Hi, we want a swimming toy fish for the pool range next summer: a battery-powered robotic fish that a child of five or so drops in the water and it swims off by beating its tail. We're the brand, and a contract factory builds it, 200,000 a year. It has to start by itself in water and stop once it's lifted out and drained, because kids never switch anything off. It should hang upright just at the surface, not sink and not bob like a cork. I want a lively tail, at least 3 beats a second on half-used batteries.

For the shelf pack keep it under 170 mm long and 105 mm high, fins included, and under 130 g with batteries so it doesn't hurt when it's thrown. The pack will say 3 V, 1.05 W, 2 hours of swimming and 2 m depth, so hold those. Batteries must be ordinary household ones that a parent can change. We sell to the toy safety standard (ASTM F963): batteries only reachable with a tool, no loose fasteners when it's open, and any fin must take a 70 N pull. Kids will also grab the tail while it's running, and holding it still mustn't break anything. Pool water is chlorinated and warm.

The factory is a general toy maker. They do sewing, plastics moulding of most kinds, die casting, pad printing, press work, electronics assembly and packing, and they buy in motors, springs, rubber, turned and formed metal, foam and hardware from the usual local suppliers.

## Design

**What the water asks**

The fish has to weigh almost what it displaces, stay dry where the current runs, and keep 2 m of water out. That depth is 0.02 MPa, so leaks matter more than strength. The other loads come from the child: 70 N on any fin, and a hand on the running tail.

The first choice is whether the whole fish is the hull. A body 108 mm long, 67 mm deep and 42 mm wide encloses about 155 cm³. Sealed, it would have to weigh about 155 g to lie awash, and the limit is 130 g. I could shrink it by 6 per cent in every direction, but the entire seam would still have to be watertight, with fins and a tail joint crossing it. I let the shell flood instead and seal only a small housing inside. Water enters and drains round the belly door (2.4 mm gap at the heel, 2.5 mm at the chin) and through a vent slot in the back.

Upright trim then comes from the layout. The cells lie low, at z = -18.4 from the fish's axis. A steel keel plate of 27 x 22 x 2.5 mm, about 11.5 g, sits in the belly door, and two closed-cell foam floats fill the back above z = 11. The foam is sized for 2 to 3 g of net lift, which a tank has to confirm.

**Cells, motor and gearing**

Two household cells in series give 3 V. A pair of AA cells weighs about 46 g against 23 g for AAA and would take a 110 g fish to 133 g, so it's AAA. The motor is a bought 130-size can of 20 x 15 x 25 mm, laid lengthwise above the cells. I expect 0.35 A while swimming: 0.35 x 3 = 1.05 W.

Loaded, on half-used cells, it turns at about 8,200 rpm. Three stages of module 0.4 (10:30, 9:31, 9:35) give 40.2:1, so the crank makes 204 rpm, or 3.4 beats a second. Two stages would need about 6.3:1 each and wheels of some 23 to 25 mm; with three, the largest is 14.5 mm across its teeth and fits a room about 15 mm wide. The first wheel is a crown gear, which turns the drive upright. Wheels and pinions mesh as acetal on nylon.

**Getting motion out of the dry room**

A seal on the motor's 2 mm shaft would rub at 0.86 m/s. On the 2.5 mm crank shaft it rubs at 27 mm/s, so the gears stay dry and, of the moving parts, only that shaft comes out, through a greased O-ring squeezed 20 per cent (1.5 mm cord in a 1.2 mm gap).

Outside, a crank pin runs in the slot of a lever fixed to the tail. A connecting rod would do the same job with another piece and another joint, while the slot simply drops over the pin. With a 6 mm crank 18 mm from the hinge, the tail swings asin(6/18) = 19.5° each way. The price is unequal strokes, 141° and 219° of crank, so the fish will swim in wide curves. The brief doesn't ask for a straight course.

The motor's 0.7 mN m becomes 0.7 x 40.2 x 0.7 = 20 mN m at the crank. On the quick stroke the tail turns at half the crank's rate at mid-stroke, so it gets 40 mN m. Drag on a fin 50 mm high and 47 mm long at 10.7 rad/s is about ½ x 1000 x 1.5 x 0.05 x 10.7² x 0.047⁴/4 = 5 mN m. Accelerating the water that moves with the fin peaks near 17 mN m, by estimate, earlier in the stroke, where the lever has more advantage. The drive has ample margin.

**A hand on the tail**

The last wheel is loose on the crank shaft and drives it through face teeth with 45° flanks under a coil spring of 7 to 8.4 N. The flanks alone hold about 8 N x 2.05 mm = 16 mN m, and friction raises that to an estimated 40. Swimming needs about 7 at the crank, so the clutch holds even if the friction is low.

At the ends of the stroke the lever pushes straight through the crank's axis, and the clutch feels nothing. There the slotted lever carries the load itself. I estimate its limit at 0.34 N m, which is 7 N at the fin's tip. So before release for tooling the lever, still fixed to the tail in the model below, must drive the knuckle through a slip joint that lets go either way below 0.34 N m and springs back into line when the tail is freed, yet holds while swimming. That has to be proved with 70 N from the side.

**Fins that stay on**

The dorsal and tail fins are soft TPE with their roots trapped: the dorsal by two ears round screw bosses, the tail by a bead inside a two-part knuckle. The pectorals are TPU, each with a lug behind the shell's wall on two 2.5 mm pegs. At 70 N the pegs see 70/9.8 = 7 MPa in shear and, loaded halfway along the 1.5 mm lug, 35 x 0.75/1.53 = 17 MPa in bending; ABS yields near 40. A pull on the tail ends in the 2 mm stainless hinge pin, at about 120 MPa in bending, where even soft 304 yields at about 205.

**Starting in water, stopping in air**

A sealed slide switch would be left on. Two stainless pins rise through the housing lid into the upper half of the flooded shell, 18.4 mm apart. Water between them, at 2 to 20 kilohms, turns on a MOSFET on a small board. Above about 200 kilohms it lets go (360 at most), so that a wet film doesn't keep it running. Each pin stands in a raised cup with a rib between them, so no corner of the lid holds a puddle across both. Pins and contact tags leave the dry room through cups of epoxy. The only wires are the motor's two leads, with a keyed 2 mm pitch plug, and none crosses the tail joint.

**The one door that opens**

Only the cells need changing, so the housing lid is welded ultrasonically and needs no second gasket or screws. The belly door hooks into a stirrup on the housing at the rear and closes with one captive M2.5 screw at the chin. It squeezes a silicone cord by 25 per cent. I estimate 42 N of push from the cord, shared as about 23 N on the hook and 19 N on the screw. Depth pushes the door shut harder.

**How it's made**

At 200,000 a year everything plastic is moulded. That asks for walls of roughly 1.2 to 1.6 mm, draft from 0.6° on hidden ribs, and parting lines kept off the seals. The shells, door, housing and lid are ABS; crank, lever and bushes are acetal. Pins and the crank shaft are headed from stainless wire, and contacts are blanked from brass strip. Motor, cells, axles, O-ring, screws, nut and plug are bought.

Contacts go into the housing first and are potted, then the board is soldered onto their tags from above. Gears and motor drop in from the top, the lid is welded, the pins are potted, seal and crank follow, and the unit is air-tested. The drive and dorsal fin are laid in the right shell, the tail's slot goes over the crank pin and its hinge pin swings into the shell. The left shell closes over them with four screws, and gasket, cells and belly door come last.

**Against the brief**

- Length and height: met, about 151 mm and 92 mm over the fins.
- Mass: not shown. The 110 g is an estimate against the 130 g limit; the pieces have to be added up, and a sample weighed.
- Beat: met on the estimate of 8,200 rpm, at 3.4 a second; to be timed on half-used cells.
- 3 V: met. 1.05 W: to be tested.
- 2 hours: to be tested. It takes 0.7 Ah, which is near what AAA cells give at this current.
- 2 m: to be tested. The lid's flat roof sees only about 4 MPa; the seals decide.
- 70 N on fins: missed for a sideways pull on the tail at the end of its stroke, where the lever's limit is about 7 N at the tip. The slip joint has to cure that. Straight pulls are to be tested; pegs and hinge pin stay below yield, but the dorsal's ears and the tail's bead have yet to be calculated.
- Upright at the surface: to be tested. Salt water adds about 3 g of lift.
- Start and stop: to be tested, mainly with a wet film in warm pool water.
- Household cells, changed with a tool, captive screw: met.
- Held tail: missed as drawn. Forcing the tail sideways at the end of its stroke is the weak spot: a hand easily exceeds the 7 N that the lever bears there. Once the slip joint is drawn in, it's to be tested, with the clutch both dry and greased.
- Warm, chlorinated water: open. Chlorine can pit 304 steel and attack acetal, so the crank, its shaft, the lever, screws and pins need a long soak in it, the sensing pins with their current on. If the steel pits, it must become 316.
- Repair: the welded drive can't be opened, so a failed motor ends the toy.

design.py (build123d, millimetres) builds the pieces and their assembly, and ends with product, the parts list, where each made piece names the folder of its shop programs. Its other words: bodies: what moves as one, the first standing still; joins: how the copies of a body hold; joints: a tree, each at 0 in the pose drawn; flexible: thin and springy; loops: pins that close a linkage; couples: gears, screws, belts and cables; cables: drawn only; order: each copy with the way it comes from, and how far; show: about six seconds of the product at work; stands: false if it is held, hung or bolted down; along: threaded on before the wire is fixed; in_place: wound, tied or threaded where it sits; limbs: a latch, tab or flap that bends as part of its piece; yearly: how many are made in a year; spec: the ratings, loads, sizes and flows of such a product; drives: what moves each axis; balances: it walks, flies, swims or balances. Part 1 of 2:

FILE: design.py
"""Swimming reef fish: a shell that floods round a sealed drive, whose crank beats the tail.

The fish's own frame has its origin on the tail hinge at half height; the nose points to +x, the right flank to -y.
"""
import math
from bisect import bisect
from functools import cache
from itertools import accumulate

from build123d import *


AXIS_Z = 47.5  # height of the fish's axis over the floor
DRAFT = 0.6  # ribs and hidden walls
BOSS_DRAFT, SHUT_DRAFT = 1.0, 3.5  # the latter at windows, where the mould's halves meet
RIB = 1.0  # at its tip
GAP = 0.1  # between mouldings that locate each other
LEAD = 0.3  # lead-in of bores and spigots

# Body. Rows: x, back, belly, half width, fullness of the belly (2 is an ellipse)
BODY = [(-5, 11.8, -12.3, 4.9, 2.8), (0, 15.4, -16.5, 8.2, 2.8), (6, 18.4, -20.8, 11.5, 2.8), (14, 21.5, -25.9, 15, 2.8),
        (24, 24.7, -31.2, 18.4, 2.8), (36, 27.7, -35.5, 20.4, 2.8), (48, 29.5, -37.3, 21, 2.8), (61, 29.9, -36.3, 20.5, 2.8),
        (72, 27.6, -32.8, 19.1, 2.8), (82, 21.5, -26.8, 16.9, 2.7), (90, 13.7, -20, 14.1, 2.5), (96, 8.7, -13.5, 11.2, 2.4),
        (100, 6.2, -7.9, 8.1, 2.4), (102.3, 4.6, -3.9, 5.1, 2.3), (103.4, 3, -1, 2, 2.2)]
BACK_FULLNESS = 2.15
WIDEST = 0.47  # share of the depth, from the belly, at which the body is widest
SEAM_DRAFT = 1.5
WALL = 1.6
ROOM_REAR = 2.5  # the lugs behind it are solid
SNOUT_ROOM = [(95, 6.3, -11, 9, 2.4), (98, 4, -7, 6.5, 2.3), (99.8, 2.5, -3.5, 3.5, 2.2)]  # thicker behind the lips
LIP_WALL, LIP_HEIGHT, LIP_REAR = 0.95, 1.0, 14  # stepped joint of the shells
NOTCH_FRONT, NOTCH_HALF, NOTCH_BOW, NOTCH_DRAFT = 7, 9.6, 1.5, 3
MOUTH_CENTRE = 90  # the mouth's stations are bearings from this x: bearing, z, depth of the groove
MOUTH = [(0, 1, 1.2), (14, 1, 1.15), (29, 0.5, 1.05), (43, -0.6, 0.9), (57, -2.2, 0.7), (69, -3.8, 0.35), (77, -4.8, -0.15)]
LIP_ROLL = 2.1  # half width over which the lips roll into the groove
GILL = [(65, 16.5, -0.1), (61, 10, 0.3), (57.5, 2, 0.25), (56, -6, 0.25), (58, -15, 0.2), (63, -23, -0.1)]  # x, z, depth
GILL_R = 2.5
# Scales engraved in the flanks, each an arc through three (x, z)
SCALES = [[(43.1, 19.2), (41.4, 17), (44.2, 15.7)], [(47.9, 23.5), (45.2, 20.5), (48.4, 18.6)], [(22, -3.8), (20.8, -6), (23.2, -7.9)],
          [(25, -7.6), (23.7, -10), (26.2, -11.8)], [(17.2, -17), (16, -19.4), (19, -21.3)], [(47.7, -22.1), (45, -24.6), (46.3, -27.3)]]
SCALE_R, SCALE_DEEP = 0.7, 0.15
EYE_AT, EYE_D, EYE_RISE = (77, 1.5), 11, 1.1
FIN_SLOT, FIN_SLOT_HALF = (4.7, 62.8), 1.5
VENT, VENT_HALF, SLOT_DRAFT = (64.6, 70), 1.0, 8

# Fins. Stations: x, upper edge, lower edge, half thickness at the edge ribs and at the inner ribs, depth of the flutes
TAIL = [(-4.4, 8.4, -8.4, 1.25, 1.25, 0.02), (-6, 9.5, -9.5, 1.25, 1.25, 0.03), (-8.5, 13, -14, 1.3, 1.2, 0.08), (-12, 17.4, -19.5, 1.4, 1.15, 0.18),
        (-17, 22, -24, 1.35, 1.1, 0.35), (-23, 24, -25.2, 1.2, 1.05, 0.45), (-30, 24, -24.5, 1.05, 1, 0.5), (-36, 23.6, -23.6, 0.95, 0.95, 0.5),
        (-41, 24.6, -24.6, 0.85, 0.85, 0.45), (-45, 27.2, -27.2, 0.8, 0.8, 0.4), (-48, 30, -30, 0.75, 0.75, 0.35)]
TAIL_RIBS = 11
TAIL_EDGE = [(-47.3, 0), (-46.3, 1.2), (-43.8, 3.5), (-42.6, 8), (-42, 13), (-42.2, 18), (-43.2, 22), (-44.2, 25), (-43, 26.3), (-40, 28)]  # trailing edge, upper half
FLEX_X, FLEX = -12, 15  # the soft fin bends behind the shell's points
BEAD_X, BEAD_HALF, BEAD_HIGH, BEAD_SHOULDER = (-4.4, -2.6), 2.4, 6, -4.9  # root inside the knuckle
# x, leading edge, fourth flute, pitch of the ribs below it, half thickness at the leading edge
DORSAL = [(-4.5, 43.6, 39.8, 2.3, 0.7), (1, 44, 39.4, 2.4, 0.7), (7, 43.2, 38.3, 2.6, 0.75), (14, 42.6, 36.7, 2.8, 0.8), (23, 43.3, 34.4, 3.2, 0.9),
          (32, 44.3, 31.4, 3.6, 1), (41, 43.7, 26.8, 4.2, 1.15), (49, 40.7, 21, 4.6, 1.3), (56, 36, 14.5, 4.8, 1.35), (63.5, 28.8, 6.5, 5, 1.35)]
DORSAL_RIBS, DORSAL_FRONT_RIBS = 15, 4
DORSAL_ROOT, DORSAL_FLUTE = 1.4, 0.5  # half thickness at the back; depth of the flutes
DORSAL_EDGE = [(1, 46), (-2.3, 43.2), (-3.2, 41.2), (-0.5, 37.8), (3, 33), (4.6, 27), (4.9, 21), (4.9, 16)]  # trailing edge
DORSAL_FOOT = [(4.9, 16), (20, 19), (36, 23.5), (50, 25), (62.6, 25.5)]  # inside the body
DORSAL_EAR = 4.0  # round the two upper screw bosses
# span, rear edge, front edge, half thickness, depth of the flutes
PECTORAL = [(-4, -7.3, 12, 1.5, 0.1), (-1, -8.2, 11.6, 1.4, 0.25), (2, -9.3, 10.8, 1.25, 0.45), (6, -11.6, 9, 1.1, 0.5),
            (10, -14.4, 6, 1, 0.45), (14.5, -17.3, 1.2, 0.9, 0.4), (19.5, -20.8, -5.5, 0.8, 0.3)]
PECTORAL_RIBS = 6
PECTORAL_TIP = [(-18.5, 11), (-16.6, 14.2), (-15.2, 16), (-11.5, 17.4), (-6.8, 17.2), (-2.5, 15.8), (3, 13.3)]
PECTORAL_AT, PECTORAL_RISE, PECTORAL_DROOP = (59, -16, -30.5), 11, 57  # root's middle; its slope; degrees below level
KEY_SPAN, KEY_TOP, KEY_LENGTH, KEY_END = (-7, 6), 2.1, 2.1, -14.4  # the fin's key in a notch of the shell's rim
LUG_THICK, LUG_TOP, LUG_END = 1.5, 8, 7.2  # it rises from the key between the shell's wall and the door, and ends in a bevel for the gate
LUG_PEGS, LUG_PEG_Z, LUG_PEG_D = (-3.6, 2.6), 4.6, 2.6  # of the shell, through the lug's eyes: they bear a pull of 70 N

# Knuckle. Rows: z, rear, front, half width
KNUCKLE = [(0, -7.3, 7.8, 8.8), (3.5, -7, 7.7, 8.6), (6.5, -6.4, 7.5, 8), (8.4, -5.6, 7.2, 7.3), (9.3, -4.7, 6.5, 6.3)]
KNUCKLE_FULLNESS, KNUCKLE_WALL = 2.4, 1.4

# Belly door
DOOR_REAR, DOOR_BOW, DOOR_SHOULDER, DOOR_HALF, DOOR_CORNERS = 25.1, 0.9, 84, 14.1, (5, 4.5)
TAB_HALF, TAB_FRONT, TAB_BLEND = 7.3, 95, 2
DOOR_GAPS = (0.25, 2.4, 2.5, 0.9)  # sides, rear, chin, shoulders: heel and shoulders swing clear, and the shell floods and drains at both ends
DOOR_SCREW_X, RECESS_D, DOOR_BLEND = 88.5, 7, 0.7  # the blend runs round the door's face and the screw's recess
RECESS_SEAT, DOOR_BOSS_D = -17.1, 9.4
DOOR_SCREW_D, DOOR_SCREW_L, DOOR_THREAD_L, NECK_D, FLANGE_D = 2.5, 8, 3, 1.9, 6  # captive screw M2.5
KEEPER_D, KEEPER_BORE, KEEPER_T = 4.8, 2, 0.3  # toothed washer on the screw's neck, sunk flush in the door
HOOK_Z, HOOK_REAR, HOOK_FOOT, HOOK_HALF, HOOK_THICK = -25.4, 22.5, 24.3, 3.5, 1.6  # the door's tongue
STIRRUP_X, STIRRUP_HALF, STIRRUP_BAR = (22, 24), 5.5, 2.2  # on the housing: it takes the tongue and the gasket's push
HOOK_ANGLE = 15  # the door is hooked in this far open, with its rim clear of the gasket
CELL_RIBS, DOOR_RIB = (38, 67), 1.2
DOOR_TOP, DOOR_DEEP, DOOR_SIZED_AT, DOOR_DRAFT = -6.5, 45, -28, 0.8  # the door's edge and its opening narrow upward
BALLAST_X, BALLAST_Z, BALLAST_SIZE, BALLAST_R, BALLAST_HOLE = 52.5, -29.8, (27, 22, 2.5), 2, 2.5  # keel weight in the door

# Screws of the shells, driven from the left flank
SHELL_SCREWS = [(11, 14.8), (56, 23.3), (90, 4.5), (8, -16.6)]  # x, z
SPIGOT_D, BOSS_D, TUBE_D, COUNTERBORE_D, BOSS_END, HEAD_SEAT = 4, 4.8, 6.6, 4.2, 1.5, 3
TAPPING_D, TAPPING_L, PILOT_D, CLEAR_D = 2, 8, 1.6, 2.2
FRAMES = (38, 68)  # ribs that fork the sealed housing
FLOAT_SPAN, FLOAT_Z, FLOAT_SKIN, FLOAT_RIBS = (20, 77), 11, 2.1, (38, 62)  # foam for 2 to 3 g of lift
FLOAT_GRIP = 0.6  # its slot is this much narrower than the shell's boss

# Cells and contacts
CELL_D, CELL_MOST, CELL_L, CELL_Y, CELL_Z = 10.3, 10.5, 44.3, 5.35, -18.4  # AAA, IEC LR03
SLOT_LIP, BARB = 0.65, 0.3  # the lips stand lower than the shortest pip of a cell, 0.8
STRIP, CONTACT_W, CONTACT_LOW, TAG_W, TAG_TOP = 0.4, 7, -20.8, 1.4, -6.4
TAG_HOLE, POT_D, POT_WALL, POT_DEEP = (1, 1.7), 2.6, 0.9, 1.5  # each tag and sensing pin leaves the dry room through a cup of epoxy
CELL_SPRING = dict(wire=0.4, outer=3.6, active_coils=4, free_length=5.6, fitted_length=3.6)

# Sealed housing
HOUSE_WALL, RIM_Z, FLOOR_Z, STEP_Z, SEAL_Z, CHANNEL_Z = 1.4, -3, -11.7, -15, -21, -18.6
HOUSE_DRAFT = 1.0  # outside
BAY_REAR, BAY_HALF, BAY_R, BAY_WALL = 28, 10.9, 2, 1.2
BAY_FRONT = BAY_REAR + CELL_L + CELL_SPRING["fitted_length"] + 2 * STRIP
BAY_ROOF = FLOOR_Z - HOUSE_WALL
SKIRT, HOUSE_FRONT, GEAR_ROOM_R, TOWER_R = 4.4, 86, 9.1, 4.4  # SKIRT: from the bay to the outside
CORD, GROOVE_W, GROOVE_DEEP, DOOR_RIM = 1.5, 1.9, 1.12, 1.3  # the door's gasket, 30 Shore A: squeezed 25% by 42 N
GASKET_OUT = BAY_WALL + GROOVE_W / 2
PINCH, PINCH_D, PINCH_PAIRS = 1.25, 1.0, (4, 2)  # pairs of ribs narrow the groove to this and hold the cord: along a side, along an end
DECK_Z, HOOD_Z, HOOD_SPAN, HOOD_HALF, HOOD_WALL = RIM_Z + HOUSE_WALL, 7.6, (28.2, 84.2), 13.9, 1.3
DIRECTOR_W, DIRECTOR_H, DIRECTOR_TIP = 0.5, 0.35, 0.06  # the lid's energy director: it melts into the rim until the flat lands meet
WELL_R, WELL_FLOOR = 3.4, -18.3  # takes the clutch
NUT_AF, NUT_H, NUT_Z = 5, 2, -11.8  # ISO 4032, M2.5
BOARD_X, BOARD_Z, BOARD_L, BOARD_W, BOARD_T, BOARD_R = 78.1, -8.6, 11.6, 27.4, 1.0, 4.8  # it lies flat and fills the room ahead of the motor
SIDE_LEDGE_X, FRONT_LEDGE_Y, LEDGE = 74, 5.5, 1.3  # four ribs under the board's edges
TAG_X, PAD_DRILL = BAY_FRONT - STRIP / 2, 1.75  # the board's holes for tags and sensing pins
SENSE_X, SENSE_Y, SENSE_D, SENSE_COLLAR, SENSE_TAIL, SENSE_BARE = 80, 9.2, 1.5, (2.6, 0.6), 1, 3  # the pins stand on the board and rise through the lid
SENSE_HOLE, SENSE_RIB_H = 1.9, 2.4  # in the lid; the rib between the pins
SOCKET_X, SOCKET_SIZE, SOCKET_FRONT, SOCKET_WALL, SOCKET_FLOOR, PLUG_TOP = 79.8, (4.5, 5.9, 6), 2.8, 0.5, 1.2, 8  # JST PH, two poles
POST_PITCH, POST_W, POST_TAIL, POST_L, POST_DRILL = 2, 0.5, 3.4, 5, 0.75
WIRE_D = 0.8

# Drive: 10:30, 9:31 and 9:35, then a crank in a slotted lever
MODULE, MOTOR_TEETH, PINION_TEETH, CROWN_TEETH, MIDDLE_TEETH, OUTPUT_TEETH = 0.4, 10, 9, 30, 31, 35
PRESSURE_ANGLE, SHIFT, BACKLASH, PINION_ADDENDUM = 20, 0.4, 0.08, 0.5
RATIO = CROWN_TEETH * MIDDLE_TEETH * OUTPUT_TEETH / MOTOR_TEETH / PINION_TEETH ** 2
CRANK_X, CRANK_R = 18, 6
SWING = math.degrees(math.asin(CRANK_R / CRANK_X))
MESH_IN = 0.06  # the teeth push the gears apart through their bearings' play
MIDDLE_X = CRANK_X + MODULE * (PINION_TEETH + OUTPUT_TEETH) / 2 - MESH_IN
CROWN_X = MIDDLE_X + MODULE * (PINION_TEETH + MIDDLE_TEETH) / 2 - MESH_IN
MOTOR_X, MOTOR_Z, PINION_X, PINION_L, PINION_FACE = 45.9, -2.1, 37, 6.8, 5
MOTOR_D, MOTOR_FLATS, MOTOR_L, MOTOR_CAP, MOTOR_TABS = 20.1, 15.1, 25, 5, 3  # can motor, size 130
MOTOR_SHAFT, MOTOR_SHAFT_L, MOTOR_BOSS, MOTOR_BOSS_H, MOTOR_TAB_Y = 2, 8, 6.1, 1.6, 6.6
CRADLES = (50, 62)
CROWN_RING, CROWN_DEPTHS = (5.8, 6.8), (1.8, 2.65)  # radii of the teeth; their tips and roots below the motor's axis
CROWN_Z = (-8.6, -5.8, MOTOR_Z - CROWN_DEPTHS[1], -4.3)  # pinion's end, disc's two faces, hub's end
MIDDLE_Z = (-11.3, -8.1, -6.3)  # pinion's end, wheel's two faces
OUTPUT_Z, SLEEVE_D, SPRING_BORE = (-15, -11.1, -9.1), 6.1, 4.2  # sleeve's end, wheel's two faces
DOG_W, DOG_H, DOG_FLANK, DOG_RING, HUB_D = 1.6, 0.6, 45, (1.5, 2.6), 6.2  # 7 to 8.4 N of spring: it slips at about 40 N mm, dry or greased well under stall
CLUTCH_SPRING = dict(wire=0.5, outer=3.9, active_coils=6, free_length=8.5, fitted_length=5.5)
SHAFT_D, SHAFT_Z, COLLAR_D, COLLAR_Z = 2.5, (-20.2, 2.9), 4.2, (-6.3, -5.5)
HUB_SEAT = OUTPUT_Z[0] - DOG_H - GAP
END_D, END_CONE = 2, 0.5  # the shaft's knurled ends, which gear, bush and O-ring pass without touching; the O-ring's lead-in
AXLE_D, AXLE_L, MIDDLE_AXLE_Z, CROWN_AXLE_Z = 1.5, 12, -13.8, FLOOR_Z
PLAY, PRESS, LIGHT_PRESS, KNURL_PRESS = 0.1, 0.06, 0.04, 0.02  # on the diameter; the last without the knurl's crests
THRUST, END_FLOAT = 0.03, 0.3  # under the crown gear, which its mesh presses down; over the gears
BUSH_D, FOOT_BUSH_D, BUSH_L = 6, 5, 1.5
GATE_FLAT = 0.5  # on the bushes and the clutch hub, so that the gate's stub rubs nothing
SEAL_CORD, GLAND_D, GLAND_Z, RETAINER_D, RETAINER_TOP = 1.5, 4.9, (-3.7, -1.7), 7, -0.7  # O-ring 2.5 x 1.5 in silicone grease, squeezed 20%
CRANK_Z, CRANK_HUB, CRANK_END, CRANK_PIN = (-0.3, 1.8, 3.8, 6.4), 6.4, 4.6, 2.5  # hub's end, arm's two faces, pin's end
LEVER_Z, LEVER_W, LEVER_WEB, WEB_WALL, WEB_FRONT, SLOT_W = (4.2, 6.2), 6.5, 4.2, 1.1, 8, 2.7  # bears 0.34 N m on the knuckle at dead centre
HINGE_D, HINGE_L, HINGE_COLLAR, HINGE_BOSS = 2, 24, (3.2, 0.7), 5.4  # the pin's collar lies between lever and knuckle
PEG_AT, PEG_D, PEG_L, PEG_BOSS = (1.5, 5.4), 1.7, 2, 3.8


def level(z):
    return Plane.XY.offset(z)


def flank(y):
    """A sketch plane in x and z that faces the right flank."""
    return Plane.XZ.offset(-y)


def evenly(fine, count):
    """Points at even steps along a fine polyline."""
    run = [0, *accumulate((b - a).length for a, b in zip(fine, fine[1:]))]
    spots = [(bisect(run, s := run[-1] * k / count) - 1, s) for k in range(1, count)]
    return [fine[0], *(fine[i] + (fine[i + 1] - fine[i]) * ((s - run[i]) / (run[i + 1] - run[i])) for i, s in spots), fine[-1]]


def quarter(x, mid, high, half, fullness, lean, past=0.0):
    """A quarter of the body's section, from the seam to the widest line of the right flank."""
    turns = [k * math.pi / 400 for k in range(201)]
    spread = [(math.sin(t) ** (2 / fullness), max(math.cos(t), 0) ** (2 / fullness)) for t in turns]
    return [Vector(x, past - (half + past) * out, mid + (high - math.copysign(lean * half * out, high)) * up) for out, up in spread]


def faired(rows, count):
    """Rows at even steps on smooth curves through the given ones."""
    run = [0, *accumulate(math.hypot(b[0] - a[0], b[3] - a[3]) for a, b in zip(rows, rows[1:]))]
    curves = [Edge.make_spline([(row[0], row[i]) for row in rows], parameters=run).geom_adaptor() for i in range(1, len(rows[0]))]
    return [(curves[0].Value(s).X(), *(curve.Value(s).Y() for curve in curves)) for s in spread(0, run[-1], count)]


def inset(wall):
    """The body's rows, a wall further in."""
    rows = []
    for before, row, after in zip([BODY[0], *BODY], BODY, [*BODY[1:], BODY[-1]]):
        back, low, side = (wall * math.hypot(1, (after[i] - before[i]) / (after[0] - before[0])) for i in (1, 2, 3))
        rows.append((row[0], row[1] - back, row[2] + low, row[3] - side, row[4]))
    if wall > WALL / 3:
        spare = WALL - wall
        rows = [r for r in rows if r[0] <= MOUTH_CENTRE] + [(x + spare, a + spare, b - spare, w + spare, n) for x, a, b, w, n in SNOUT_ROOM]
    return faired(rows, 28)


@cache
def half_body(wall=0.0, past=0.0):
    """The right half of the body, or what lies a wall inside it; past: how far it reaches over the seam."""
    sections, lean = [], math.tan(math.radians(SEAM_DRAFT))
    for x, back, belly, half, fullness in inset(wall):
        mid = belly + (back - belly) * WIDEST
        fine = quarter(x, mid, back - mid, half, BACK_FULLNESS, lean, past)[:-1] + quarter(x, mid, belly - mid, half, fullness, lean, past)[::-1]
        points = evenly(fine, 16)
        step = (points[1] - points[0]).length
        ways = [Vector(0, -1, -lean) * step, Vector(0, 1, -lean) * step]
        sections.append(Wire([Edge.make_spline(points, ways, parameters=list(range(17)), scale=False), Edge.make_line(points[-1], points[0])]))
    return Solid.make_loft(sections)


@cache
def belly(wall=0.0, over=0.0):
    """The body below its widest line, across both flanks."""
    sections, lean = [], math.tan(math.radians(SEAM_DRAFT))
    for x, back, low, half, fullness in inset(wall):
        mid = low + (back - low) * WIDEST
        right = quarter(x, mid, low - mid, half, fullness, lean)
        points = evenly(right[::-1] + [Vector(p.X, -p.Y, p.Z) for p in right[1:]], 16)
        corners = [points[-1], points[-1] + Vector(0, 0, 3 + over), points[0] + Vector(0, 0, 3 + over), points[0]]
        sections.append(Wire([Edge.make_spline(points, parameters=list(range(17))), *(Edge.make_line(a, b) for a, b in zip(corners, corners[1:]))]))
    return Solid.make_loft(sections)


def on_skin(start, way):
    """Where a ray from inside leaves the right half of the body, and the normal there."""
    return max(half_body().find_intersection_points(Axis(start, way)), key=lambda hit: (hit[0] - Vector(start)).dot(Vector(way)))


def crease(line, radius):
    """A round tool run along the flank through (x, z, depth)."""
    spots = [(on_skin((x, 0, z), (0, -1, 0)), depth) for x, z, depth in line]
    path = Edge.make_spline([point + normal * (radius - depth) for (point, normal), depth in spots])
    stations = [k / 8 for k in range(9)]
    return Solid.make_loft([Wire.make_circle(radius, Plane(path @ t, x_dir=Vector(0, 1, 0).cross(path % t).cross(path % t), z_dir=path % t)) for t in stations])


def scale_mark(arc):
    """A fine groove, deepest in its middle, that runs out at both ends."""
    spots = [(on_skin((x, 0, z), (0, -1, 0)), depth) for (x, z), depth in zip(arc, (-0.03, SCALE_DEEP, -0.03))]
    path = Edge.make_three_point_arc(*(point + normal * (SCALE_R - depth) for (point, normal), depth in spots))
    return Solid.sweep(Face(Wire.make_circle(SCALE_R, Plane(path @ 0, x_dir=(path % 0).cross(path @ 0 - path.arc_center), z_dir=path % 0))), path)


def mouth():
    """The groove between the lips, from beyond the seam to the mouth's corner."""
    sections = []
    for bearing, z, depth in [(-MOUTH[1][0], *MOUTH[1][1:]), *MOUTH]:
        turn = math.radians(max(abs(bearing), 0.5))
        point, normal = on_skin((MOUTH_CENTRE, 0, z), (math.cos(turn), -math.sin(turn), 0))
        if bearing <= 0:
            side = -1 if bearing else 0
            point, normal = Vector(point.X, side * point.Y, point.Z), Vector(normal.X, side * normal.Y, normal.Z).normalized()
        up = (Vector(0, 0, 1) - normal * normal.Z).normalized()
        floor, rim = point - normal * depth, max(depth, 0) * 0.75 + 0.55
        lips = [(floor + up * way * LIP_ROLL * 0.35 + normal * rim * 0.62, floor + up * way * LIP_ROLL + normal * rim) for way in (1, -1)]
        corners = [lips[0][1], lips[0][1] + normal * 2, lips[1][1] + normal * 2, lips[1][1]]
        sections.append(Wire([Edge.make_three_point_arc(floor, *lips[0]), *(Edge.make_line(a, b) for a, b in zip(corners, corners[1:])),
                              Edge.make_three_point_arc(*lips[1][::-1], floor)]))
    return Solid.make_loft(sections)


def eye():
    point, normal = on_skin((EYE_AT[0], 0, EYE_AT[1]), (0, -1, 0))
    with BuildPart() as dome:
        with BuildSketch(Plane.XZ):
            with BuildLine():
                TangentArc((0, EYE_RISE), (EYE_D / 2, 0), tangent=(1, 0))
                Polyline((EYE_D / 2, 0), (EYE_D / 2 + 0.6, -1.1), (0, -1.1), (0, EYE_RISE))
            make_face()
        revolve(axis=Axis.Z)
    return Plane(point, z_dir=normal) * dome.part


def fluted(plane, edges, waves):
    """A fin's section: round at both edges, and through (place, half thickness) of each rib and flute between them."""
    points, flanks = [(edges[0], 0), *waves, (edges[1], 0)], []
    for side in (1, -1):
        for k, (a, b) in enumerate(zip(points, points[1:])):
            ends = [plane.from_local_coords((place, side * thick)) for place, thick in (a, b)]
            ways = [plane.x_dir * (b[0] - a[0]) * (0.5 if (k + i) % 2 else 0.2) if thick else plane.y_dir * side * (b[1] - a[1]) * 0.55
                    for i, (_, thick) in enumerate((a, b))]
            flanks.append(Edge.make_bezier(ends[0], ends[0] + ways[0], ends[1] - ways[1], ends[1]))
    return Wire(flanks)


def across(x):
    """A section plane of an upright fin: its first axis is z."""
    return Plane((x, 0, 0), x_dir=(0, 0, 1), z_dir=(-1, 0, 0))


def spread(a, b, count):
    return [a + (b - a) * k / (count - 1) for k in range(count)]


def make_tail_fin():
    sections = []
    for x, upper, lower, edge, inner, flute in TAIL:
        places = spread(lower + edge * 1.2, upper - edge * 1.2, 2 * TAIL_RIBS - 1)
        thick = [edge, *(inner - flute * (k % 2) for k in range(1, len(places) - 1)), edge]
        sections.append(fluted(across(x), (lower, upper), list(zip(places, thick))))
    with BuildPart() as fin:
        add(Solid.make_loft(sections))
        with BuildSketch(Plane.XZ):
            with BuildLine():
                for side in (1, -1):
                    edge = [(x, side * z) for x, z in TAIL_EDGE]
                    Spline(edge, tangents=[(0, side), (1, side)], tangent_scalars=[0.5, 1])
                    Polyline(edge[-1], (0, edge[-1][1]), (0, 0))
            make_face()
        extrude(amount=WALL * 2, both=True, mode=Mode.INTERSECT)
        with BuildSketch(Plane.XZ):
            with Locations((sum(BEAD_X) / 2 - 0.02, 0)):
                RectangleRounded(BEAD_X[1] - BEAD_X[0], 2 * BEAD_HIGH, 0.6)
        extrude(amount=BEAD_HALF, both=True)
    return fin.part


def make_dorsal_fin():
    sections = []
    for x, top, flute, pitch, edge in DORSAL:
        front = (top - flute) / DORSAL_FRONT_RIBS
        places = spread(top - min(edge * 1.1, front * 0.8), flute, 2 * DORSAL_FRONT_RIBS)
        places += [flute - pitch * k / 2 for k in range(1, 2 * (DORSAL_RIBS - DORSAL_FRONT_RIBS))]
        waves = []
        for k, z in enumerate(places):
            crest = edge + (DORSAL_ROOT - edge) * min((top - z) / 25, 1)
            room = front if k < 2 * DORSAL_FRONT_RIBS - 1 else pitch
            waves.append((z, crest - (k % 2) * min(DORSAL_FLUTE, room * 0.14, crest - 0.45)))
        sections.append(fluted(across(x), (top, places[-1] - pitch / 2), waves))
    with BuildPart() as fin:
        add(Solid.make_loft(sections))
        with BuildSketch(Plane.XZ):
            with BuildLine():
                Spline(DORSAL_EDGE)
                Spline(DORSAL_FOOT)
                Polyline(DORSAL_FOOT[-1], (DORSAL_FOOT[-1][0], DORSAL_EDGE[0][1]), DORSAL_EDGE[0])
            make_face()
            with Locations(*SHELL_SCREWS[:2]):
                Circle(DORSAL_EAR)
                Circle(SPIGOT_D / 2 + GAP, mode=Mode.SUBTRACT)
        extrude(amount=WALL * 2, both=True, mode=Mode.INTERSECT)
    return fin.part


def root_plane():
    """At the right pectoral fin's root: x along it, y toward the body's middle, z square to both."""
    return Plane(PECTORAL_AT).rotated((0, -PECTORAL_RISE, 0))


def pectoral_plane():
    """The right pectoral fin's own frame: x along its root, -y along its span, z out of its upper face."""
    root, droop = root_plane(), math.radians(PECTORAL_DROOP)
    return Plane(root.origin, x_dir=root.x_dir, z_dir=root.z_dir * math.cos(droop) - root.y_dir * math.sin(droop))


def root_side(y):
    """A sketch plane beside the right pectoral fin's root that faces the right flank: along the root, and up from it."""
    return Plane(root_plane().origin, x_dir=root_plane().x_dir, z_dir=(0, -1, 0)).offset(PECTORAL_AT[1] - y)


def pectoral_key(play, end):
    """The notch in the rim of the right shell that the fin's root fills, from outside as far as y = end."""
    with BuildPart() as key:
        with BuildSketch(root_side(end)):
            with Locations((sum(KEY_SPAN) / 2, KEY_TOP + play)):
                Rectangle(KEY_SPAN[1] - KEY_SPAN[0] + 2 * play, 8, align=(Align.CENTER, Align.MAX))
        extrude(amount=6)
    return key.part


def pectoral_lug(play, end):
    """The lug on the right fin's root, as far inward as y = end; with play, the room that it takes in the shell's wall."""
    with BuildPart() as lug:
        with BuildSketch(root_side(end)):
            with Locations((sum(KEY_SPAN) / 2, LUG_TOP + play)):
                Rectangle(KEY_SPAN[1] - KEY_SPAN[0] + 2 * play, LUG_TOP - KEY_TOP + LUG_THICK + play, align=(Align.CENTER, Align.MAX))
        extrude(amount=end - KEY_END + LUG_THICK + play)
    return lug.part


def lug_pegs():
    return [post(root_side(KEY_END).from_local_coords((x, LUG_PEG_Z)), (0, -1, 0), LUG_THICK + 1.3, LUG_PEG_D - GAP, BOSS_DRAFT) for x in LUG_PEGS]


@cache
def make_right_pectoral_fin():
    sections, local = [], pectoral_plane().location.inverse()
    for span, rear, front, thick, flute in PECTORAL:
        places = spread(rear + thick, front - thick, 2 * PECTORAL_RIBS - 1)
        sections.append(fluted(flank(-span), (rear, front), [(x, thick - flute * (k % 2)) for k, x in enumerate(places)]))
    with BuildPart() as fin:
        add(Solid.make_loft(sections))
        with BuildSketch():
            with BuildLine():
                tip = [(x, -span) for x, span in PECTORAL_TIP]
                Spline(tip)
                Polyline(tip[-1], (20, tip[-1][1]), (20, KEY_LENGTH), (tip[0][0], KEY_LENGTH), tip[0])
            make_face()
        extrude(amount=WALL * 2, both=True, mode=Mode.INTERSECT)
        add(local * (half_body() - pectoral_key(0, KEY_END)), mode=Mode.SUBTRACT)
        split(bisect_by=Plane(local * flank(KEY_END).location), keep=Keep.TOP)
        add(local * pectoral_lug(0, KEY_END))
        split(bisect_by=flank(LUG_END), keep=Keep.TOP)
        with BuildSketch(Plane(local * root_side(KEY_END).location)):
            with Locations(*[(x, LUG_PEG_Z) for x in LUG_PEGS]):
                Circle(LUG_PEG_D / 2 + GAP / 2)
        extrude(amount=LUG_THICK, mode=Mode.SUBTRACT)
    return fin.part


def make_left_pectoral_fin():
    with BuildPart() as fin:
        add(make_right_pectoral_fin())
        mirror(about=Plane.XZ, mode=Mode.REPLACE)
    return fin.part


def knuckle_body(wall=0.0, past=0.0):
    """Half of the knuckle, from its seam upward, or the room in it."""
    sections, top = [], KNUCKLE[-1][0]
    for z, rear, front, half in KNUCKLE:
        turns, power = [k * math.pi / 8 for k in range(16)], 2 / KNUCKLE_FULLNESS
        round_ = [(math.copysign(abs(math.cos(t)) ** power, math.cos(t)), math.copysign(abs(math.sin(t)) ** power, math.sin(t))) for t in turns]
        high = -past + z * (top - wall + past) / top
        points = [Vector((rear + front) / 2 - ((front - rear) / 2 - wall) * c, (half - wall) * s, high) for c, s in round_]
        sections.append(Wire([Edge.make_spline(points, periodic=True)]))
    return Solid.make_loft(sections)


def door_plan(grow=0.0, rear=0.0, front=0.0, ahead=0.0):
    """The belly door seen from below: a rounded plate with a round tab under the chin."""
    back, shoulder, half = DOOR_REAR - rear, DOOR_SHOULDER + ahead, DOOR_HALF + grow
    with BuildSketch() as plan:
        Polygon((back - DOOR_BOW, 0), (back, -half), (shoulder, -half), (shoulder, half), (back, half), align=None)
        for corners, radius in zip((1, -1), DOOR_CORNERS):
            fillet(plan.vertices().filter_by(lambda v: abs(v.Y) > half - GAP).group_by(Axis.X)[min(corners, 0)], radius + grow)
        length = TAB_FRONT + front - DOOR_SHOULDER + 2 * TAB_HALF
        with Locations((TAB_FRONT + front - length / 2, 0)):
            SlotOverall(length, 2 * (TAB_HALF + grow))
        fillet(plan.vertices().filter_by(lambda v: abs(v.X - shoulder) < GAP and abs(v.Y) < TAB_HALF + 1), TAB_BLEND - grow)
    return plan.sketch


def notch_plan(taller, longer):
    half, front = NOTCH_HALF + taller, NOTCH_FRONT + longer
    with BuildSketch(flank(0)) as plan:
        with BuildLine():
            ThreePointArc((front, -half), (front + NOTCH_BOW, 0), (front, half))
            Polyline((front, half), (-15, half), (-15, -half), (front, -half))
        make_face()
    return plan.sketch


def notch(taller=0.0, longer=0.0):
    """The cut in the tail end that takes the knuckle."""
    with BuildPart() as cut:
        extrude(notch_plan(taller, longer), 20, dir=(0, -1, 0), taper=-NOTCH_DRAFT)
    return cut.part


def lean(height, draft=DRAFT):
    return abs(height) * math.tan(math.radians(draft))


def post(tip, way, length, d, draft=DRAFT):
    """A round boss, d across at its tip, that widens along way toward its root."""
    return Solid.make_cone(d / 2, d / 2 + lean(length, draft), length, Plane(tip, z_dir=way))


def pilot(mouth, way, deep):
    """The cored hole for a tapping screw: it has its size at half depth."""
    return post(Vector(mouth) + Vector(way) * deep, -Vector(way), deep, PILOT_D - lean(deep, BOSS_DRAFT), BOSS_DRAFT)


def rib(plane, first, second, length, draft=DRAFT):
    """A rib whose tip spans first and second on the plane; it widens over length, along the plane's normal or against it."""
    with BuildPart() as part:
        with BuildSketch(plane):
            with Locations((sum(first) / 2, sum(second) / 2)):
                Rectangle(abs(first[1] - first[0]), abs(second[1] - second[0]))
        extrude(amount=length, taper=-draft)
    return part.part


def about(middle, width):
    return middle - width / 2, middle + width / 2


def bore(x, y, z0, z1, d):
    return Solid.make_cylinder(d / 2, z1 - z0, Plane((x, y, z0)))


def socket(x, y, mouth, end, d, lead=LEAD):
    """An upright bore from z = mouth to z = end, with a lead-in."""
    plane = Plane((x, y, mouth), z_dir=(0, 0, end - mouth))
    return Solid.make_cylinder(d / 2, abs(end - mouth), plane) + Solid.make_cone(d / 2 + lead, d / 2, lead, plane)


def seam_face(wall):
    return half_body(wall).faces().filter_by(Plane.XZ).sort_by(SortBy.AREA)[-1]


def door_outlines(gaps):
    """The door's outline inside the body and below it, with gaps at its sides, rear, chin and shoulders."""
    narrower = lean(DOOR_SIZED_AT - DOOR_TOP, DOOR_DRAFT)
    return [level(z) * door_plan(*(gap - narrower + lean(z - DOOR_TOP, DOOR_DRAFT) for gap in gaps)) for z in (DOOR_TOP, DOOR_TOP - DOOR_DEEP)]


def door_prism(gaps=(0, 0, 0, 0)):
    with BuildPart() as prism:
        loft(door_outlines(gaps), ruled=True)
    return prism.part


def back_slots():
    """Through the seam of the right shell's back: the dorsal fin's slot, and the vent ahead of it."""
    with BuildPart() as cut:
        with BuildSketch(level(NOTCH_HALF + 5)):
            for (rear, front), half in ((FIN_SLOT, FIN_SLOT_HALF), (VENT, VENT_HALF)):
                flare = lean(half + LIP_HEIGHT + GAP, SLOT_DRAFT)
                Polygon((rear, -half), (front, -half), (front + flare, LIP_HEIGHT + GAP), (rear - flare, LIP_HEIGHT + GAP), align=None)
        extrude(amount=35)
    return cut.part


def rear_stop():
    """The rib of the right shell behind the battery bay."""
    return rib(flank(-6), (BAY_REAR - SKIRT - RIB, BAY_REAR - SKIRT), (SEAL_Z + 1, STEP_Z), 15)


def shell_room(boss_d):
    """What is hollow in a shell: all but its lugs, bosses and ribs."""
    outside, house_half = 12, BAY_HALF + SKIRT
    with BuildPart() as frames:
        for x in FRAMES:
            add(rib(flank(-HOOD_HALF - 2 * GAP), about(x, RIB), (SEAL_Z - 2.5, DECK_Z + 2.5), outside))
        with BuildSketch(flank(-house_half - GAP)):
            with Locations((sum(FRAMES) / 2, (SEAL_Z + DECK_Z) / 2)):
                Rectangle(BAY_FRONT, DECK_Z - SEAL_Z + 2 * GAP)
        extrude(amount=-outside, mode=Mode.SUBTRACT)
    with BuildPart() as room:
        add(half_body(WALL, LIP_HEIGHT + 0.5))
        for low, front in ((STEP_Z, HOUSE_FRONT), (SEAL_Z, None)):  # seats for the housing's front corners
            extrude(level(low - GAP) * bay_plan(SKIRT - lean(low - RIM_Z) + GAP, front), 5)
        add(notch(WALL, -0.9).moved(Location((0, 2, 0))), mode=Mode.SUBTRACT)
        add(rib(flank(2), (-10, ROOM_REAR), (-25, 25), 20), mode=Mode.SUBTRACT)
        add(frames.part, mode=Mode.SUBTRACT)
        add(rib(flank(-TAB_HALF - 0.5), (HOUSE_FRONT + GAP, HOUSE_FRONT + GAP + RIB), (-11, -4), outside), mode=Mode.SUBTRACT)
        add(rear_stop(), mode=Mode.SUBTRACT)
        for x in FLOAT_RIBS:
            add(rib(flank(-10), about(x, RIB), (HOOD_Z + 2 * GAP, FLOAT_Z - GAP / 2), outside), mode=Mode.SUBTRACT)
        for x, z in SHELL_SCREWS:
            add(post((x, -BOSS_END, z), (0, -1, 0), 20, boss_d, BOSS_DRAFT), mode=Mode.SUBTRACT)
    return room.part


def shell(lip_mode, boss_d):
    """What both shells share, drawn as the right one. The one has a lip, the other a rebate for it."""
    proud = lip_mode == Mode.ADD
    with BuildPart() as lip:
        extrude(seam_face(LIP_WALL + 0.05 * proud).moved(Location((0, -0.5 if proud else -LIP_HEIGHT - GAP, 0))), LIP_HEIGHT + 0.5, dir=(0, 1, 0))
        split(bisect_by=Plane.YZ.offset(LIP_REAR + GAP * proud))
    with BuildPart() as part:
        add(half_body())
        add(eye())
        add(mouth(), mode=Mode.SUBTRACT)
        add(crease(GILL, GILL_R), mode=Mode.SUBTRACT)
        add([scale_mark(arc) for arc in SCALES], mode=Mode.SUBTRACT)
        add(lip.part, mode=lip_mode)
        add(shell_room(boss_d), mode=Mode.SUBTRACT)
        add(notch(), mode=Mode.SUBTRACT)
        add(door_prism(DOOR_GAPS) - rear_stop(), mode=Mode.SUBTRACT)
        add(back_slots(), mode=Mode.SUBTRACT)
        add(pectoral_key(GAP / 2, KEY_END + 1), mode=Mode.SUBTRACT)
        add(pectoral_lug(GAP / 2, KEY_END + 1), mode=Mode.SUBTRACT)
        add(lug_pegs())
        Cylinder(HINGE_D / 2 + PLAY, HINGE_L + 0.6, rotation=(0, 0, 90), mode=Mode.SUBTRACT)
    return part.part


def make_right_shell():
    with BuildPart() as part:
        add(shell(Mode.ADD, BOSS_D))
        for x, z in SHELL_SCREWS:
            add(post((x, BOSS_END, z), (0, -1, 0), 2 * BOSS_END + 0.5, SPIGOT_D, BOSS_DRAFT))
            add(pilot((x, BOSS_END, z), (0, -1, 0), TAPPING_L - HEAD_SEAT + BOSS_END + 0.7), mode=Mode.SUBTRACT)
    return part.part


def make_left_shell():
    with BuildPart() as part:
        add(shell(Mode.SUBTRACT, TUBE_D))
        for x, z in SHELL_SCREWS:
            add(post((x, -HEAD_SEAT, z), (0, -1, 0), 20, COUNTERBORE_D), mode=Mode.SUBTRACT)
        with BuildSketch(flank(-BOSS_END + GAP)):
            with Locations(*SHELL_SCREWS):
                Circle(CLEAR_D / 2)
        extrude(amount=HEAD_SEAT, mode=Mode.SUBTRACT)
        mirror(about=Plane.XZ, mode=Mode.REPLACE)
    return part.part


def foam(boss_d):
    """A float, drawn as the right one. It is pushed onto a screw boss of its shell, and stays there."""
    with BuildPart() as part:
        with BuildSketch(flank(-FIN_SLOT_HALF - GAP)):
            with Locations((sum(FLOAT_SPAN) / 2, FLOAT_Z)):
                RectangleRounded(FLOAT_SPAN[1] - FLOAT_SPAN[0], 30, 3, align=(Align.CENTER, Align.MIN))
            with Locations((SHELL_SCREWS[1][0], SHELL_SCREWS[1][1] + 10)):
                SlotCenterToCenter(20, boss_d - FLOAT_GRIP, rotation=90, mode=Mode.SUBTRACT)
        extrude(amount=20, taper=1.2)
        add(half_body(FLOAT_SKIN), mode=Mode.INTERSECT)
    return part.part


def make_right_float():
    return foam(BOSS_D)


def make_left_float():
    with BuildPart() as part:
        add(foam(TUBE_D))
        mirror(about=Plane.XZ, mode=Mode.REPLACE)
    return part.part


def bay_plan(grow, front=None):
    """The battery bay's outline, grown all round; front moves its front end."""
    rear, front = BAY_REAR - grow, front or BAY_FRONT + grow
    with BuildSketch() as plan:
        with Locations(((rear + front) / 2, 0)):
            RectangleRounded(front - rear, 2 * (BAY_HALF + grow), BAY_R + grow)
    return plan.sketch


def gear_room_plan(inward=0.0):
    with BuildSketch() as plan:
        with Locations((CRANK_X + 8, 0)):
            SlotCenterToCenter(16, 2 * (GEAR_ROOM_R - inward))
    return plan.sketch


def rim_plan(inward=0.0):
    """The housing's outline at its rim: outside, with the nut's tower, or that far inside, without it."""
    with BuildSketch() as plan:
        add(bay_plan(SKIRT - inward, HOUSE_FRONT - inward))
        add(gear_room_plan(inward))
        with Locations((DOOR_SCREW_X, 0)):
            if inward:
                Circle(TOWER_R + inward - HOUSE_WALL, mode=Mode.SUBTRACT)
            else:
                Circle(TOWER_R)
    return plan.sketch


def make_belly_door():
    deep, wide = 18, BALLAST_SIZE[1]
    with BuildPart() as trough:
        extrude(level(SEAL_Z - deep) * bay_plan(GASKET_OUT + DOOR_RIM / 2 + lean(deep)), deep, taper=DRAFT)
        extrude(level(SEAL_Z) * bay_plan(GASKET_OUT - DOOR_RIM / 2), -deep, taper=DRAFT, mode=Mode.SUBTRACT)
        for x in CELL_RIBS:
            add(rib(level(BAY_ROOF - CELL_MOST - 3 * GAP), about(x, DOOR_RIB), about(0, 2 * (BAY_HALF + GASKET_OUT)), -15))
        for y in about(0, wide / 2 + 2):
            add(rib(level(BALLAST_Z), CELL_RIBS, about(y, DOOR_RIB), -8))
        add(post((BALLAST_X, 0, BALLAST_Z), (0, 0, -1), 8, SPIGOT_D + 0.4, BOSS_DRAFT))
    with BuildPart() as room:
        add(belly(WALL, 1))
        add(trough.part, mode=Mode.SUBTRACT)
        add(post((DOOR_SCREW_X, 0, STEP_Z), (0, 0, -1), 15, DOOR_BOSS_D), mode=Mode.SUBTRACT)
    with BuildPart() as door:
        add(door_prism())
        add(belly(), mode=Mode.INTERSECT)
        add(post((DOOR_SCREW_X, 0, RECESS_SEAT), (0, 0, -1), 12, RECESS_D - 0.1), mode=Mode.SUBTRACT)
        fillet(door.faces().sort_by(Axis.Z)[0].edges(), DOOR_BLEND)
        add(room.part, mode=Mode.SUBTRACT)
        extrude(level(SEAL_Z) * bay_plan(SKIRT), 3, mode=Mode.SUBTRACT)
        add(bore(DOOR_SCREW_X, 0, STEP_Z, STEP_Z + 5, DOOR_BOSS_D - 0.4), mode=Mode.SUBTRACT)
        add(bore(DOOR_SCREW_X, 0, RECESS_SEAT - 1, STEP_Z + 1, DOOR_SCREW_D + 0.2), mode=Mode.SUBTRACT)
        add(bore(DOOR_SCREW_X, 0, STEP_Z - KEEPER_T, STEP_Z + 1, KEEPER_D + 0.4), mode=Mode.SUBTRACT)
        add(pilot((BALLAST_X, 0, BALLAST_Z), (0, 0, -1), TAPPING_L - BALLAST_SIZE[2] + 0.6), mode=Mode.SUBTRACT)
        with BuildSketch(Plane.XZ):
            root, top, sole = BAY_REAR - GASKET_OUT, HOOK_Z + HOOK_THICK, HOOK_Z - 4.9
            Polygon((HOOK_REAR, HOOK_Z + 0.3), (HOOK_REAR + 0.4, HOOK_Z), (HOOK_FOOT, HOOK_Z), (HOOK_FOOT, sole), (root, sole),
                    (root, top + 0.3), (HOOK_REAR, top), align=None)
        extrude(amount=HOOK_HALF, both=True)
    return door.part


def make_ballast():
    long, wide, thick = BALLAST_SIZE
    with BuildPart() as plate:
        with BuildSketch():
            RectangleRounded(long, wide, BALLAST_R)
            Circle(BALLAST_HOLE / 2, mode=Mode.SUBTRACT)
        extrude(amount=thick)
    return plate.part


def make_door_gasket():
    with BuildPart() as gasket:
        with BuildSketch(Plane.YZ):
            with Locations((BAY_HALF + GASKET_OUT, 0)):
                Circle(CORD / 2)
        with BuildLine():
            add(bay_plan(GASKET_OUT).moved(Location((-(BAY_REAR + BAY_FRONT) / 2, 0))).edges())
        sweep()
    return gasket.part


def motor_seat(grow, x0, x1):
    """The can's section, from x0 to x1."""
    with BuildPart() as seat:
        with BuildSketch(Plane.YZ.offset(x0)):
            with Locations((0, MOTOR_Z)):
                Circle(MOTOR_D / 2 + grow)
                Rectangle(2 * MOTOR_D, MOTOR_FLATS + 2 * grow, mode=Mode.INTERSECT)
        extrude(amount=x1 - x0)
    return seat.part


def motor_cradle(tip_z, length, half):
    """Two saddles for the can and a plate at each of its ends; the housing has them below it, the lid above."""
    ends = (MOTOR_X - 0.15 - RIB / 2, MOTOR_X + MOTOR_L + 0.15 + RIB / 2)
    with BuildPart() as cradle:
        for x in CRADLES:
            add(rib(level(tip_z), about(x, RIB), (-half, half), length))
        add(motor_seat(GAP / 2, MOTOR_X, MOTOR_X + MOTOR_L), mode=Mode.SUBTRACT)
        for x in ends:
            add(rib(level(tip_z), about(x, RIB), about(0, MOTOR_BOSS + 3.4), length))
        with BuildSketch(Plane.YZ.offset(ends[0] - RIB)):
            with Locations((0, MOTOR_Z)):
                Circle(MOTOR_BOSS / 2 + GAP / 2)
        extrude(amount=MOTOR_L + 4 * RIB, mode=Mode.SUBTRACT)
    return cradle.part


def contact_slot(x, way, y, width):
    """A T-slot in an end wall of the bay, whose lips hold a contact's edges; way points into the bay."""
    back, lips, half = STRIP + 0.05, 2, width / 2
    outline = [(0, half), (back, half), (back, half - 0.8), (lips, half - 0.8)]
    with BuildPart() as slot:
        with BuildSketch(level(BAY_ROOF)):
            with BuildLine():
                Polyline([(x + way * a, y + side * b) for side in (1, -1) for a, b in outline[::side]], close=True)
            make_face()
        extrude(amount=BAY_ROOF - SEAL_Z, dir=(0, 0, -1), taper=-DRAFT)
    return slot.part


def stirrup_window():
    """A slide forms it, and draws out astern."""
    return rib(Plane.YZ.offset(STIRRUP_X[1] + 0.2), about(0, 2 * HOOK_HALF + 0.4), (HOOK_Z, HOOK_Z + HOOK_THICK + 0.7), -31, SHUT_DRAFT)


def gasket_groove():
    """Round the bay, with pairs of ribs that pinch the cord."""
    long, wide, middle = BAY_FRONT - BAY_REAR, 2 * BAY_HALF, (BAY_REAR + BAY_FRONT) / 2
    with BuildPart() as groove:
        with BuildSketch(level(SEAL_Z)):
            add(bay_plan(BAY_WALL + GROOVE_W))
            add(bay_plan(BAY_WALL), mode=Mode.SUBTRACT)
            for across_groove in about(2 * GASKET_OUT, 2 * (PINCH + PINCH_D)):
                with Locations((middle, 0)):
                    with GridLocations(long / PINCH_PAIRS[0], wide + across_groove, PINCH_PAIRS[0], 2):
                        Circle(PINCH_D / 2, mode=Mode.SUBTRACT)
                    with GridLocations(long + across_groove, wide / PINCH_PAIRS[1], 2, PINCH_PAIRS[1]):
                        Circle(PINCH_D / 2, mode=Mode.SUBTRACT)
        extrude(amount=GROOVE_DEEP)
    return groove.part


def tag_pot():
    """The cup on the bay's roof and the hole under it, about a contact's tag."""
    with BuildPart() as pot:
        with BuildSketch(level(BAY_ROOF)):
            with Locations((BAY_FRONT - TAG_HOLE[0] / 2, 0)):
                Rectangle(*TAG_HOLE)
        extrude(amount=HOUSE_WALL)
        add(bore(BAY_FRONT - TAG_HOLE[0] / 2, 0, FLOOR_Z, FLOOR_Z + POT_DEEP, POT_D))
    return pot.part

def make_housing():
    step_floor, bay_deep, lips = STEP_Z + HOUSE_WALL, BAY_ROOF - SEAL_Z, STRIP + SLOT_LIP
    with BuildPart() as room:
        with BuildSketch(level(RIM_Z)):
            add(bay_plan(SKIRT - HOUSE_WALL, HOUSE_FRONT - HOUSE_WALL))
        extrude(amount=step_floor - RIM_Z, taper=DRAFT)
        add(post((DOOR_SCREW_X, 0, RIM_Z), (0, 0, -1), RIM_Z - STEP_Z, 2 * TOWER_R), mode=Mode.SUBTRACT)
        extrude(level(step_floor) * bay_plan(SKIRT - HOUSE_WALL - lean(step_floor - RIM_Z)), CHANNEL_Z - step_floor, taper=DRAFT)
        extrude(level(FLOOR_Z) * bay_plan(BAY_WALL), CHANNEL_Z - FLOOR_Z, taper=-DRAFT, mode=Mode.SUBTRACT)
        extrude(level(RIM_Z) * gear_room_plan(HOUSE_WALL), FLOOR_Z - RIM_Z, taper=DRAFT)
        add(post((CRANK_X, 0, WELL_FLOOR), (0, 0, 1), FLOOR_Z - WELL_FLOOR, 2 * WELL_R))
    with BuildPart() as bay:
        extrude(level(SEAL_Z) * bay_plan(lean(bay_deep)), bay_deep, taper=DRAFT)
        for ends in ((BAY_REAR - 1, BAY_REAR + lips), (BAY_FRONT - lips, BAY_FRONT + 1)):
            add(rib(level(SEAL_Z), ends, about(0, 3 * BAY_HALF), bay_deep), mode=Mode.SUBTRACT)
        add(rib(level(BAY_ROOF - 2.4), (BAY_REAR + 8, BAY_FRONT - 8), about(0, 1.4), 3), mode=Mode.SUBTRACT)
        add(contact_slot(BAY_REAR, 1, 0, 2 * CELL_Y + CONTACT_W - PRESS))
        for y in (-CELL_Y, CELL_Y):
            add(contact_slot(BAY_FRONT, -1, y, CONTACT_W - PRESS))
    with BuildPart() as housing:
        with BuildSketch(level(RIM_Z)):
            add(bay_plan(SKIRT, HOUSE_FRONT))
        extrude(amount=STEP_Z - RIM_Z, taper=HOUSE_DRAFT)
        extrude(level(STEP_Z) * bay_plan(SKIRT - lean(STEP_Z - RIM_Z, HOUSE_DRAFT)), SEAL_Z - STEP_Z, taper=HOUSE_DRAFT)
        extrude(level(RIM_Z) * gear_room_plan(), BAY_ROOF - RIM_Z, taper=HOUSE_DRAFT)
        add(post((DOOR_SCREW_X, 0, STEP_Z), (0, 0, 1), RIM_Z - STEP_Z, 2 * (TOWER_R - lean(RIM_Z - STEP_Z))))
        add(post((CRANK_X, 0, WELL_FLOOR - BAY_WALL), (0, 0, 1), BAY_ROOF - WELL_FLOOR + BAY_WALL, 2 * (WELL_R + BAY_WALL), BOSS_DRAFT))
        add(post((CRANK_X, 0, SHAFT_Z[0] - HOUSE_WALL), (0, 0, 1), WELL_FLOOR - SHAFT_Z[0] + HOUSE_WALL, FOOT_BUSH_D + 2 * BAY_WALL, 2 * BOSS_DRAFT))
        add(rib(level(HOOK_Z - STIRRUP_BAR), STIRRUP_X, about(0, 2 * STIRRUP_HALF), BAY_ROOF - HOOK_Z + STIRRUP_BAR + 0.2))
        add(stirrup_window(), mode=Mode.SUBTRACT)
        with BuildSketch(Plane.XZ):  # a bevel on the bar lets the door swing
            front, sole = STIRRUP_X[1] + GAP, HOOK_Z - STIRRUP_BAR
            Polygon((front, HOOK_Z), (front - lean(STIRRUP_BAR, HOOK_ANGLE), sole), (front, sole), align=None)
        extrude(amount=STIRRUP_HALF + 1, both=True, mode=Mode.SUBTRACT)
        add(room.part, mode=Mode.SUBTRACT)
        # bosses of the axles, the motor's cradle, the board's ledges, the tags' cups
        add(post((MIDDLE_X, 0, MIDDLE_Z[0] - GAP), (0, 0, -1), MIDDLE_Z[0] - CHANNEL_Z, 4))
        add(post((CROWN_X, 0, CROWN_Z[0] - THRUST), (0, 0, -1), CROWN_Z[0] - FLOOR_Z, 3.6))
        add(rib(level(CROWN_Z[1] - GAP), about(CROWN_X + CROWN_RING[0] - 0.3, RIB), about(0, 3), FLOOR_Z - CROWN_Z[1]))  # stops the crown from tilting
        add(motor_cradle(RIM_Z - 1.3, FLOOR_Z - RIM_Z + 1, BAY_HALF))
        for side in (1, -1):
            edge, front = side * BOARD_W / 2, BOARD_X + BOARD_L / 2
            add(rib(level(BOARD_Z), about(SIDE_LEDGE_X, RIB), (side * (BAY_HALF + BAY_WALL - 0.2), edge + side * 0.6), CHANNEL_Z - BOARD_Z - 0.3))
            add(rib(level(BOARD_Z), (front - LEDGE, HOUSE_FRONT - 1), about(side * FRONT_LEDGE_Y, RIB), step_floor - BOARD_Z - 0.3))
            add(post((BAY_FRONT - TAG_HOLE[0] / 2, side * CELL_Y, FLOOR_Z + POT_DEEP), (0, 0, -1), FLOOR_Z + POT_DEEP - CHANNEL_Z + 0.3, POT_D + 2 * POT_WALL))
        add(bore(CRANK_X, 0, SHAFT_Z[0] - 0.2, WELL_FLOOR, END_D + 0.6), mode=Mode.SUBTRACT)
        add(socket(CRANK_X, 0, WELL_FLOOR, WELL_FLOOR - BUSH_L, FOOT_BUSH_D - LIGHT_PRESS), mode=Mode.SUBTRACT)
        add(socket(MIDDLE_X, 0, MIDDLE_Z[0] - GAP, MIDDLE_AXLE_Z, AXLE_D + PLAY / 2), mode=Mode.SUBTRACT)
        add(socket(CROWN_X, 0, CROWN_Z[0] - THRUST, CROWN_AXLE_Z, AXLE_D + PLAY / 2), mode=Mode.SUBTRACT)
        # battery bay, the contacts' tags and the gasket's groove
        add(bay.part, mode=Mode.SUBTRACT)
        with Locations((0, -CELL_Y), (0, CELL_Y)):
            add(tag_pot(), mode=Mode.SUBTRACT)
        add(gasket_groove(), mode=Mode.SUBTRACT)
        # tower for the door's nut: the screw's thread draws back into its floor
        add(post((DOOR_SCREW_X, 0, NUT_Z + NUT_H), (0, 0, 1), RIM_Z - NUT_Z, 6.1), mode=Mode.SUBTRACT)
        with BuildSketch(level(NUT_Z)):
            with Locations((DOOR_SCREW_X, 0)):
                RegularPolygon((NUT_AF - PRESS) / 2, 6, major_radius=False, rotation=90)
        extrude(amount=NUT_H, mode=Mode.SUBTRACT)
        add(socket(DOOR_SCREW_X, 0, STEP_Z, NUT_Z, DOOR_SCREW_D + 0.3, 2 * LEAD), mode=Mode.SUBTRACT)
    return housing.part


def hood(inward):
    """The raised part of the lid, or the room in it."""
    with BuildPart() as part:
        with BuildSketch(level(RIM_Z)):
            with Locations((sum(HOOD_SPAN) / 2, 0)):
                RectangleRounded(HOOD_SPAN[1] - HOOD_SPAN[0] - 2 * inward, 2 * (HOOD_HALF - inward), 4.5 - inward)
        extrude(amount=HOOD_Z - inward - RIM_Z, taper=DRAFT)
        fillet(part.edges().group_by(Axis.Z)[-1], 2.2 - inward)
    return part.part


def energy_director():
    """A ridge under the lid, closed all round the dry room in the middle of the housing's rim. It is drawn as moulded, sunk into the rim."""
    with BuildPart() as ridge:
        for side, mode in ((-1, Mode.ADD), (1, Mode.SUBTRACT)):
            loft([level(z) * rim_plan(HOUSE_WALL / 2 + side * wide / 2) for z, wide in ((RIM_Z, DIRECTOR_W), (RIM_Z - DIRECTOR_H, DIRECTOR_TIP))], ruled=True, mode=mode)
    return ridge.part


def pin_pot():
    """The cup on the hood and the hole under it, about a sensing pin."""
    with BuildPart() as pot:
        add(bore(0, 0, HOOD_Z - HOOD_WALL + 2 * LEAD, HOOD_Z, SENSE_HOLE))
        add(bore(0, 0, HOOD_Z, HOOD_Z + POT_DEEP, POT_D + SENSE_HOLE - SENSE_D))
    return pot.part


def make_housing_lid():
    roof, boss_end = HOOD_Z - HOOD_WALL, GLAND_Z[0] - BUSH_L
    with BuildPart() as lid:
        extrude(level(RIM_Z) * rim_plan(), HOUSE_WALL)
        add(hood(0))
        add(hood(HOOD_WALL), mode=Mode.SUBTRACT)
        with BuildSketch(level(RIM_Z)):  # the tongue that locates it for welding
            add(rim_plan(HOUSE_WALL + 0.07))
            add(rim_plan(HOUSE_WALL + 1.07), mode=Mode.SUBTRACT)
        extrude(amount=-1)
        add(energy_director())
        add(motor_cradle(MOTOR_Z + 0.6, roof - MOTOR_Z - 0.3, HOOD_HALF - 1.2))
        # each sensing pin stands in a raised cup, with a rib between them: no corner holds water from the one to the other
        add(rib(level(HOOD_Z + SENSE_RIB_H), about(SENSE_X - 1, 5), about(0, RIB), -SENSE_RIB_H - 0.3))
        for y in (-SENSE_Y, SENSE_Y):
            add(post((SENSE_X, y, HOOD_Z + POT_DEEP), (0, 0, -1), POT_DEEP + 0.3, POT_D + SENSE_HOLE - SENSE_D + 2 * POT_WALL, BOSS_DRAFT))
            add(socket(SENSE_X, y, roof, HOOD_Z, SENSE_HOLE, 2 * LEAD), mode=Mode.SUBTRACT)
            with Locations((SENSE_X, y)):
                add(pin_pot(), mode=Mode.SUBTRACT)
        # upper seats of the axles
        add(post((CROWN_X, 0, CROWN_Z[3] + END_FLOAT), (0, 0, 1), roof - CROWN_Z[3] - GAP, 3.5))
        add(bore(MIDDLE_X, 0, RIM_Z - 0.4, MIDDLE_AXLE_Z + AXLE_L + 1.3, 3.8))
        add(rib(level(MIDDLE_Z[2] + END_FLOAT), (MIDDLE_X - 2, MIDDLE_X - 0.9), about(0, 2), RIM_Z - MIDDLE_Z[2]))
        add(socket(CROWN_X, 0, CROWN_Z[3] + END_FLOAT, CROWN_AXLE_Z + AXLE_L + 0.3, AXLE_D + PLAY / 2), mode=Mode.SUBTRACT)
        add(socket(MIDDLE_X, 0, RIM_Z - 0.4, MIDDLE_AXLE_Z + AXLE_L + 0.3, AXLE_D + PLAY / 2), mode=Mode.SUBTRACT)
        # the tube that holds the door's nut down in its pocket
        nut_top = NUT_Z + NUT_H + 2 * GAP
        add(post((DOOR_SCREW_X, 0, nut_top), (0, 0, 1), RIM_Z - nut_top, NUT_AF + 0.2, BOSS_DRAFT))
        add(post((DOOR_SCREW_X, 0, RIM_Z), (0, 0, -1), RIM_Z - nut_top, DOOR_SCREW_D + 0.3, BOSS_DRAFT), mode=Mode.SUBTRACT)
        # the crank shaft's bearing and gland
        add(bore(CRANK_X, 0, boss_end, RIM_Z, BUSH_D + 2 * BAY_WALL))
        add(bore(CRANK_X, 0, GLAND_Z[0], RETAINER_TOP, RETAINER_D + 2.4))
        add(bore(CRANK_X, 0, GLAND_Z[1], RETAINER_TOP, RETAINER_D + 0.05), mode=Mode.SUBTRACT)
        add(socket(CRANK_X, 0, *GLAND_Z[::-1], GLAND_D), mode=Mode.SUBTRACT)
        add(socket(CRANK_X, 0, boss_end, GLAND_Z[0], BUSH_D - PRESS), mode=Mode.SUBTRACT)
    return lid.part


def make_seal_retainer():
    with BuildPart() as ring:
        Cylinder(RETAINER_D / 2, RETAINER_TOP - GLAND_Z[1], align=(Align.CENTER, Align.CENTER, Align.MIN))
        chamfer(ring.edges().group_by(Axis.Z)[0], LEAD)
        Hole(SHAFT_D / 2 + 3 * PLAY)
    return ring.part
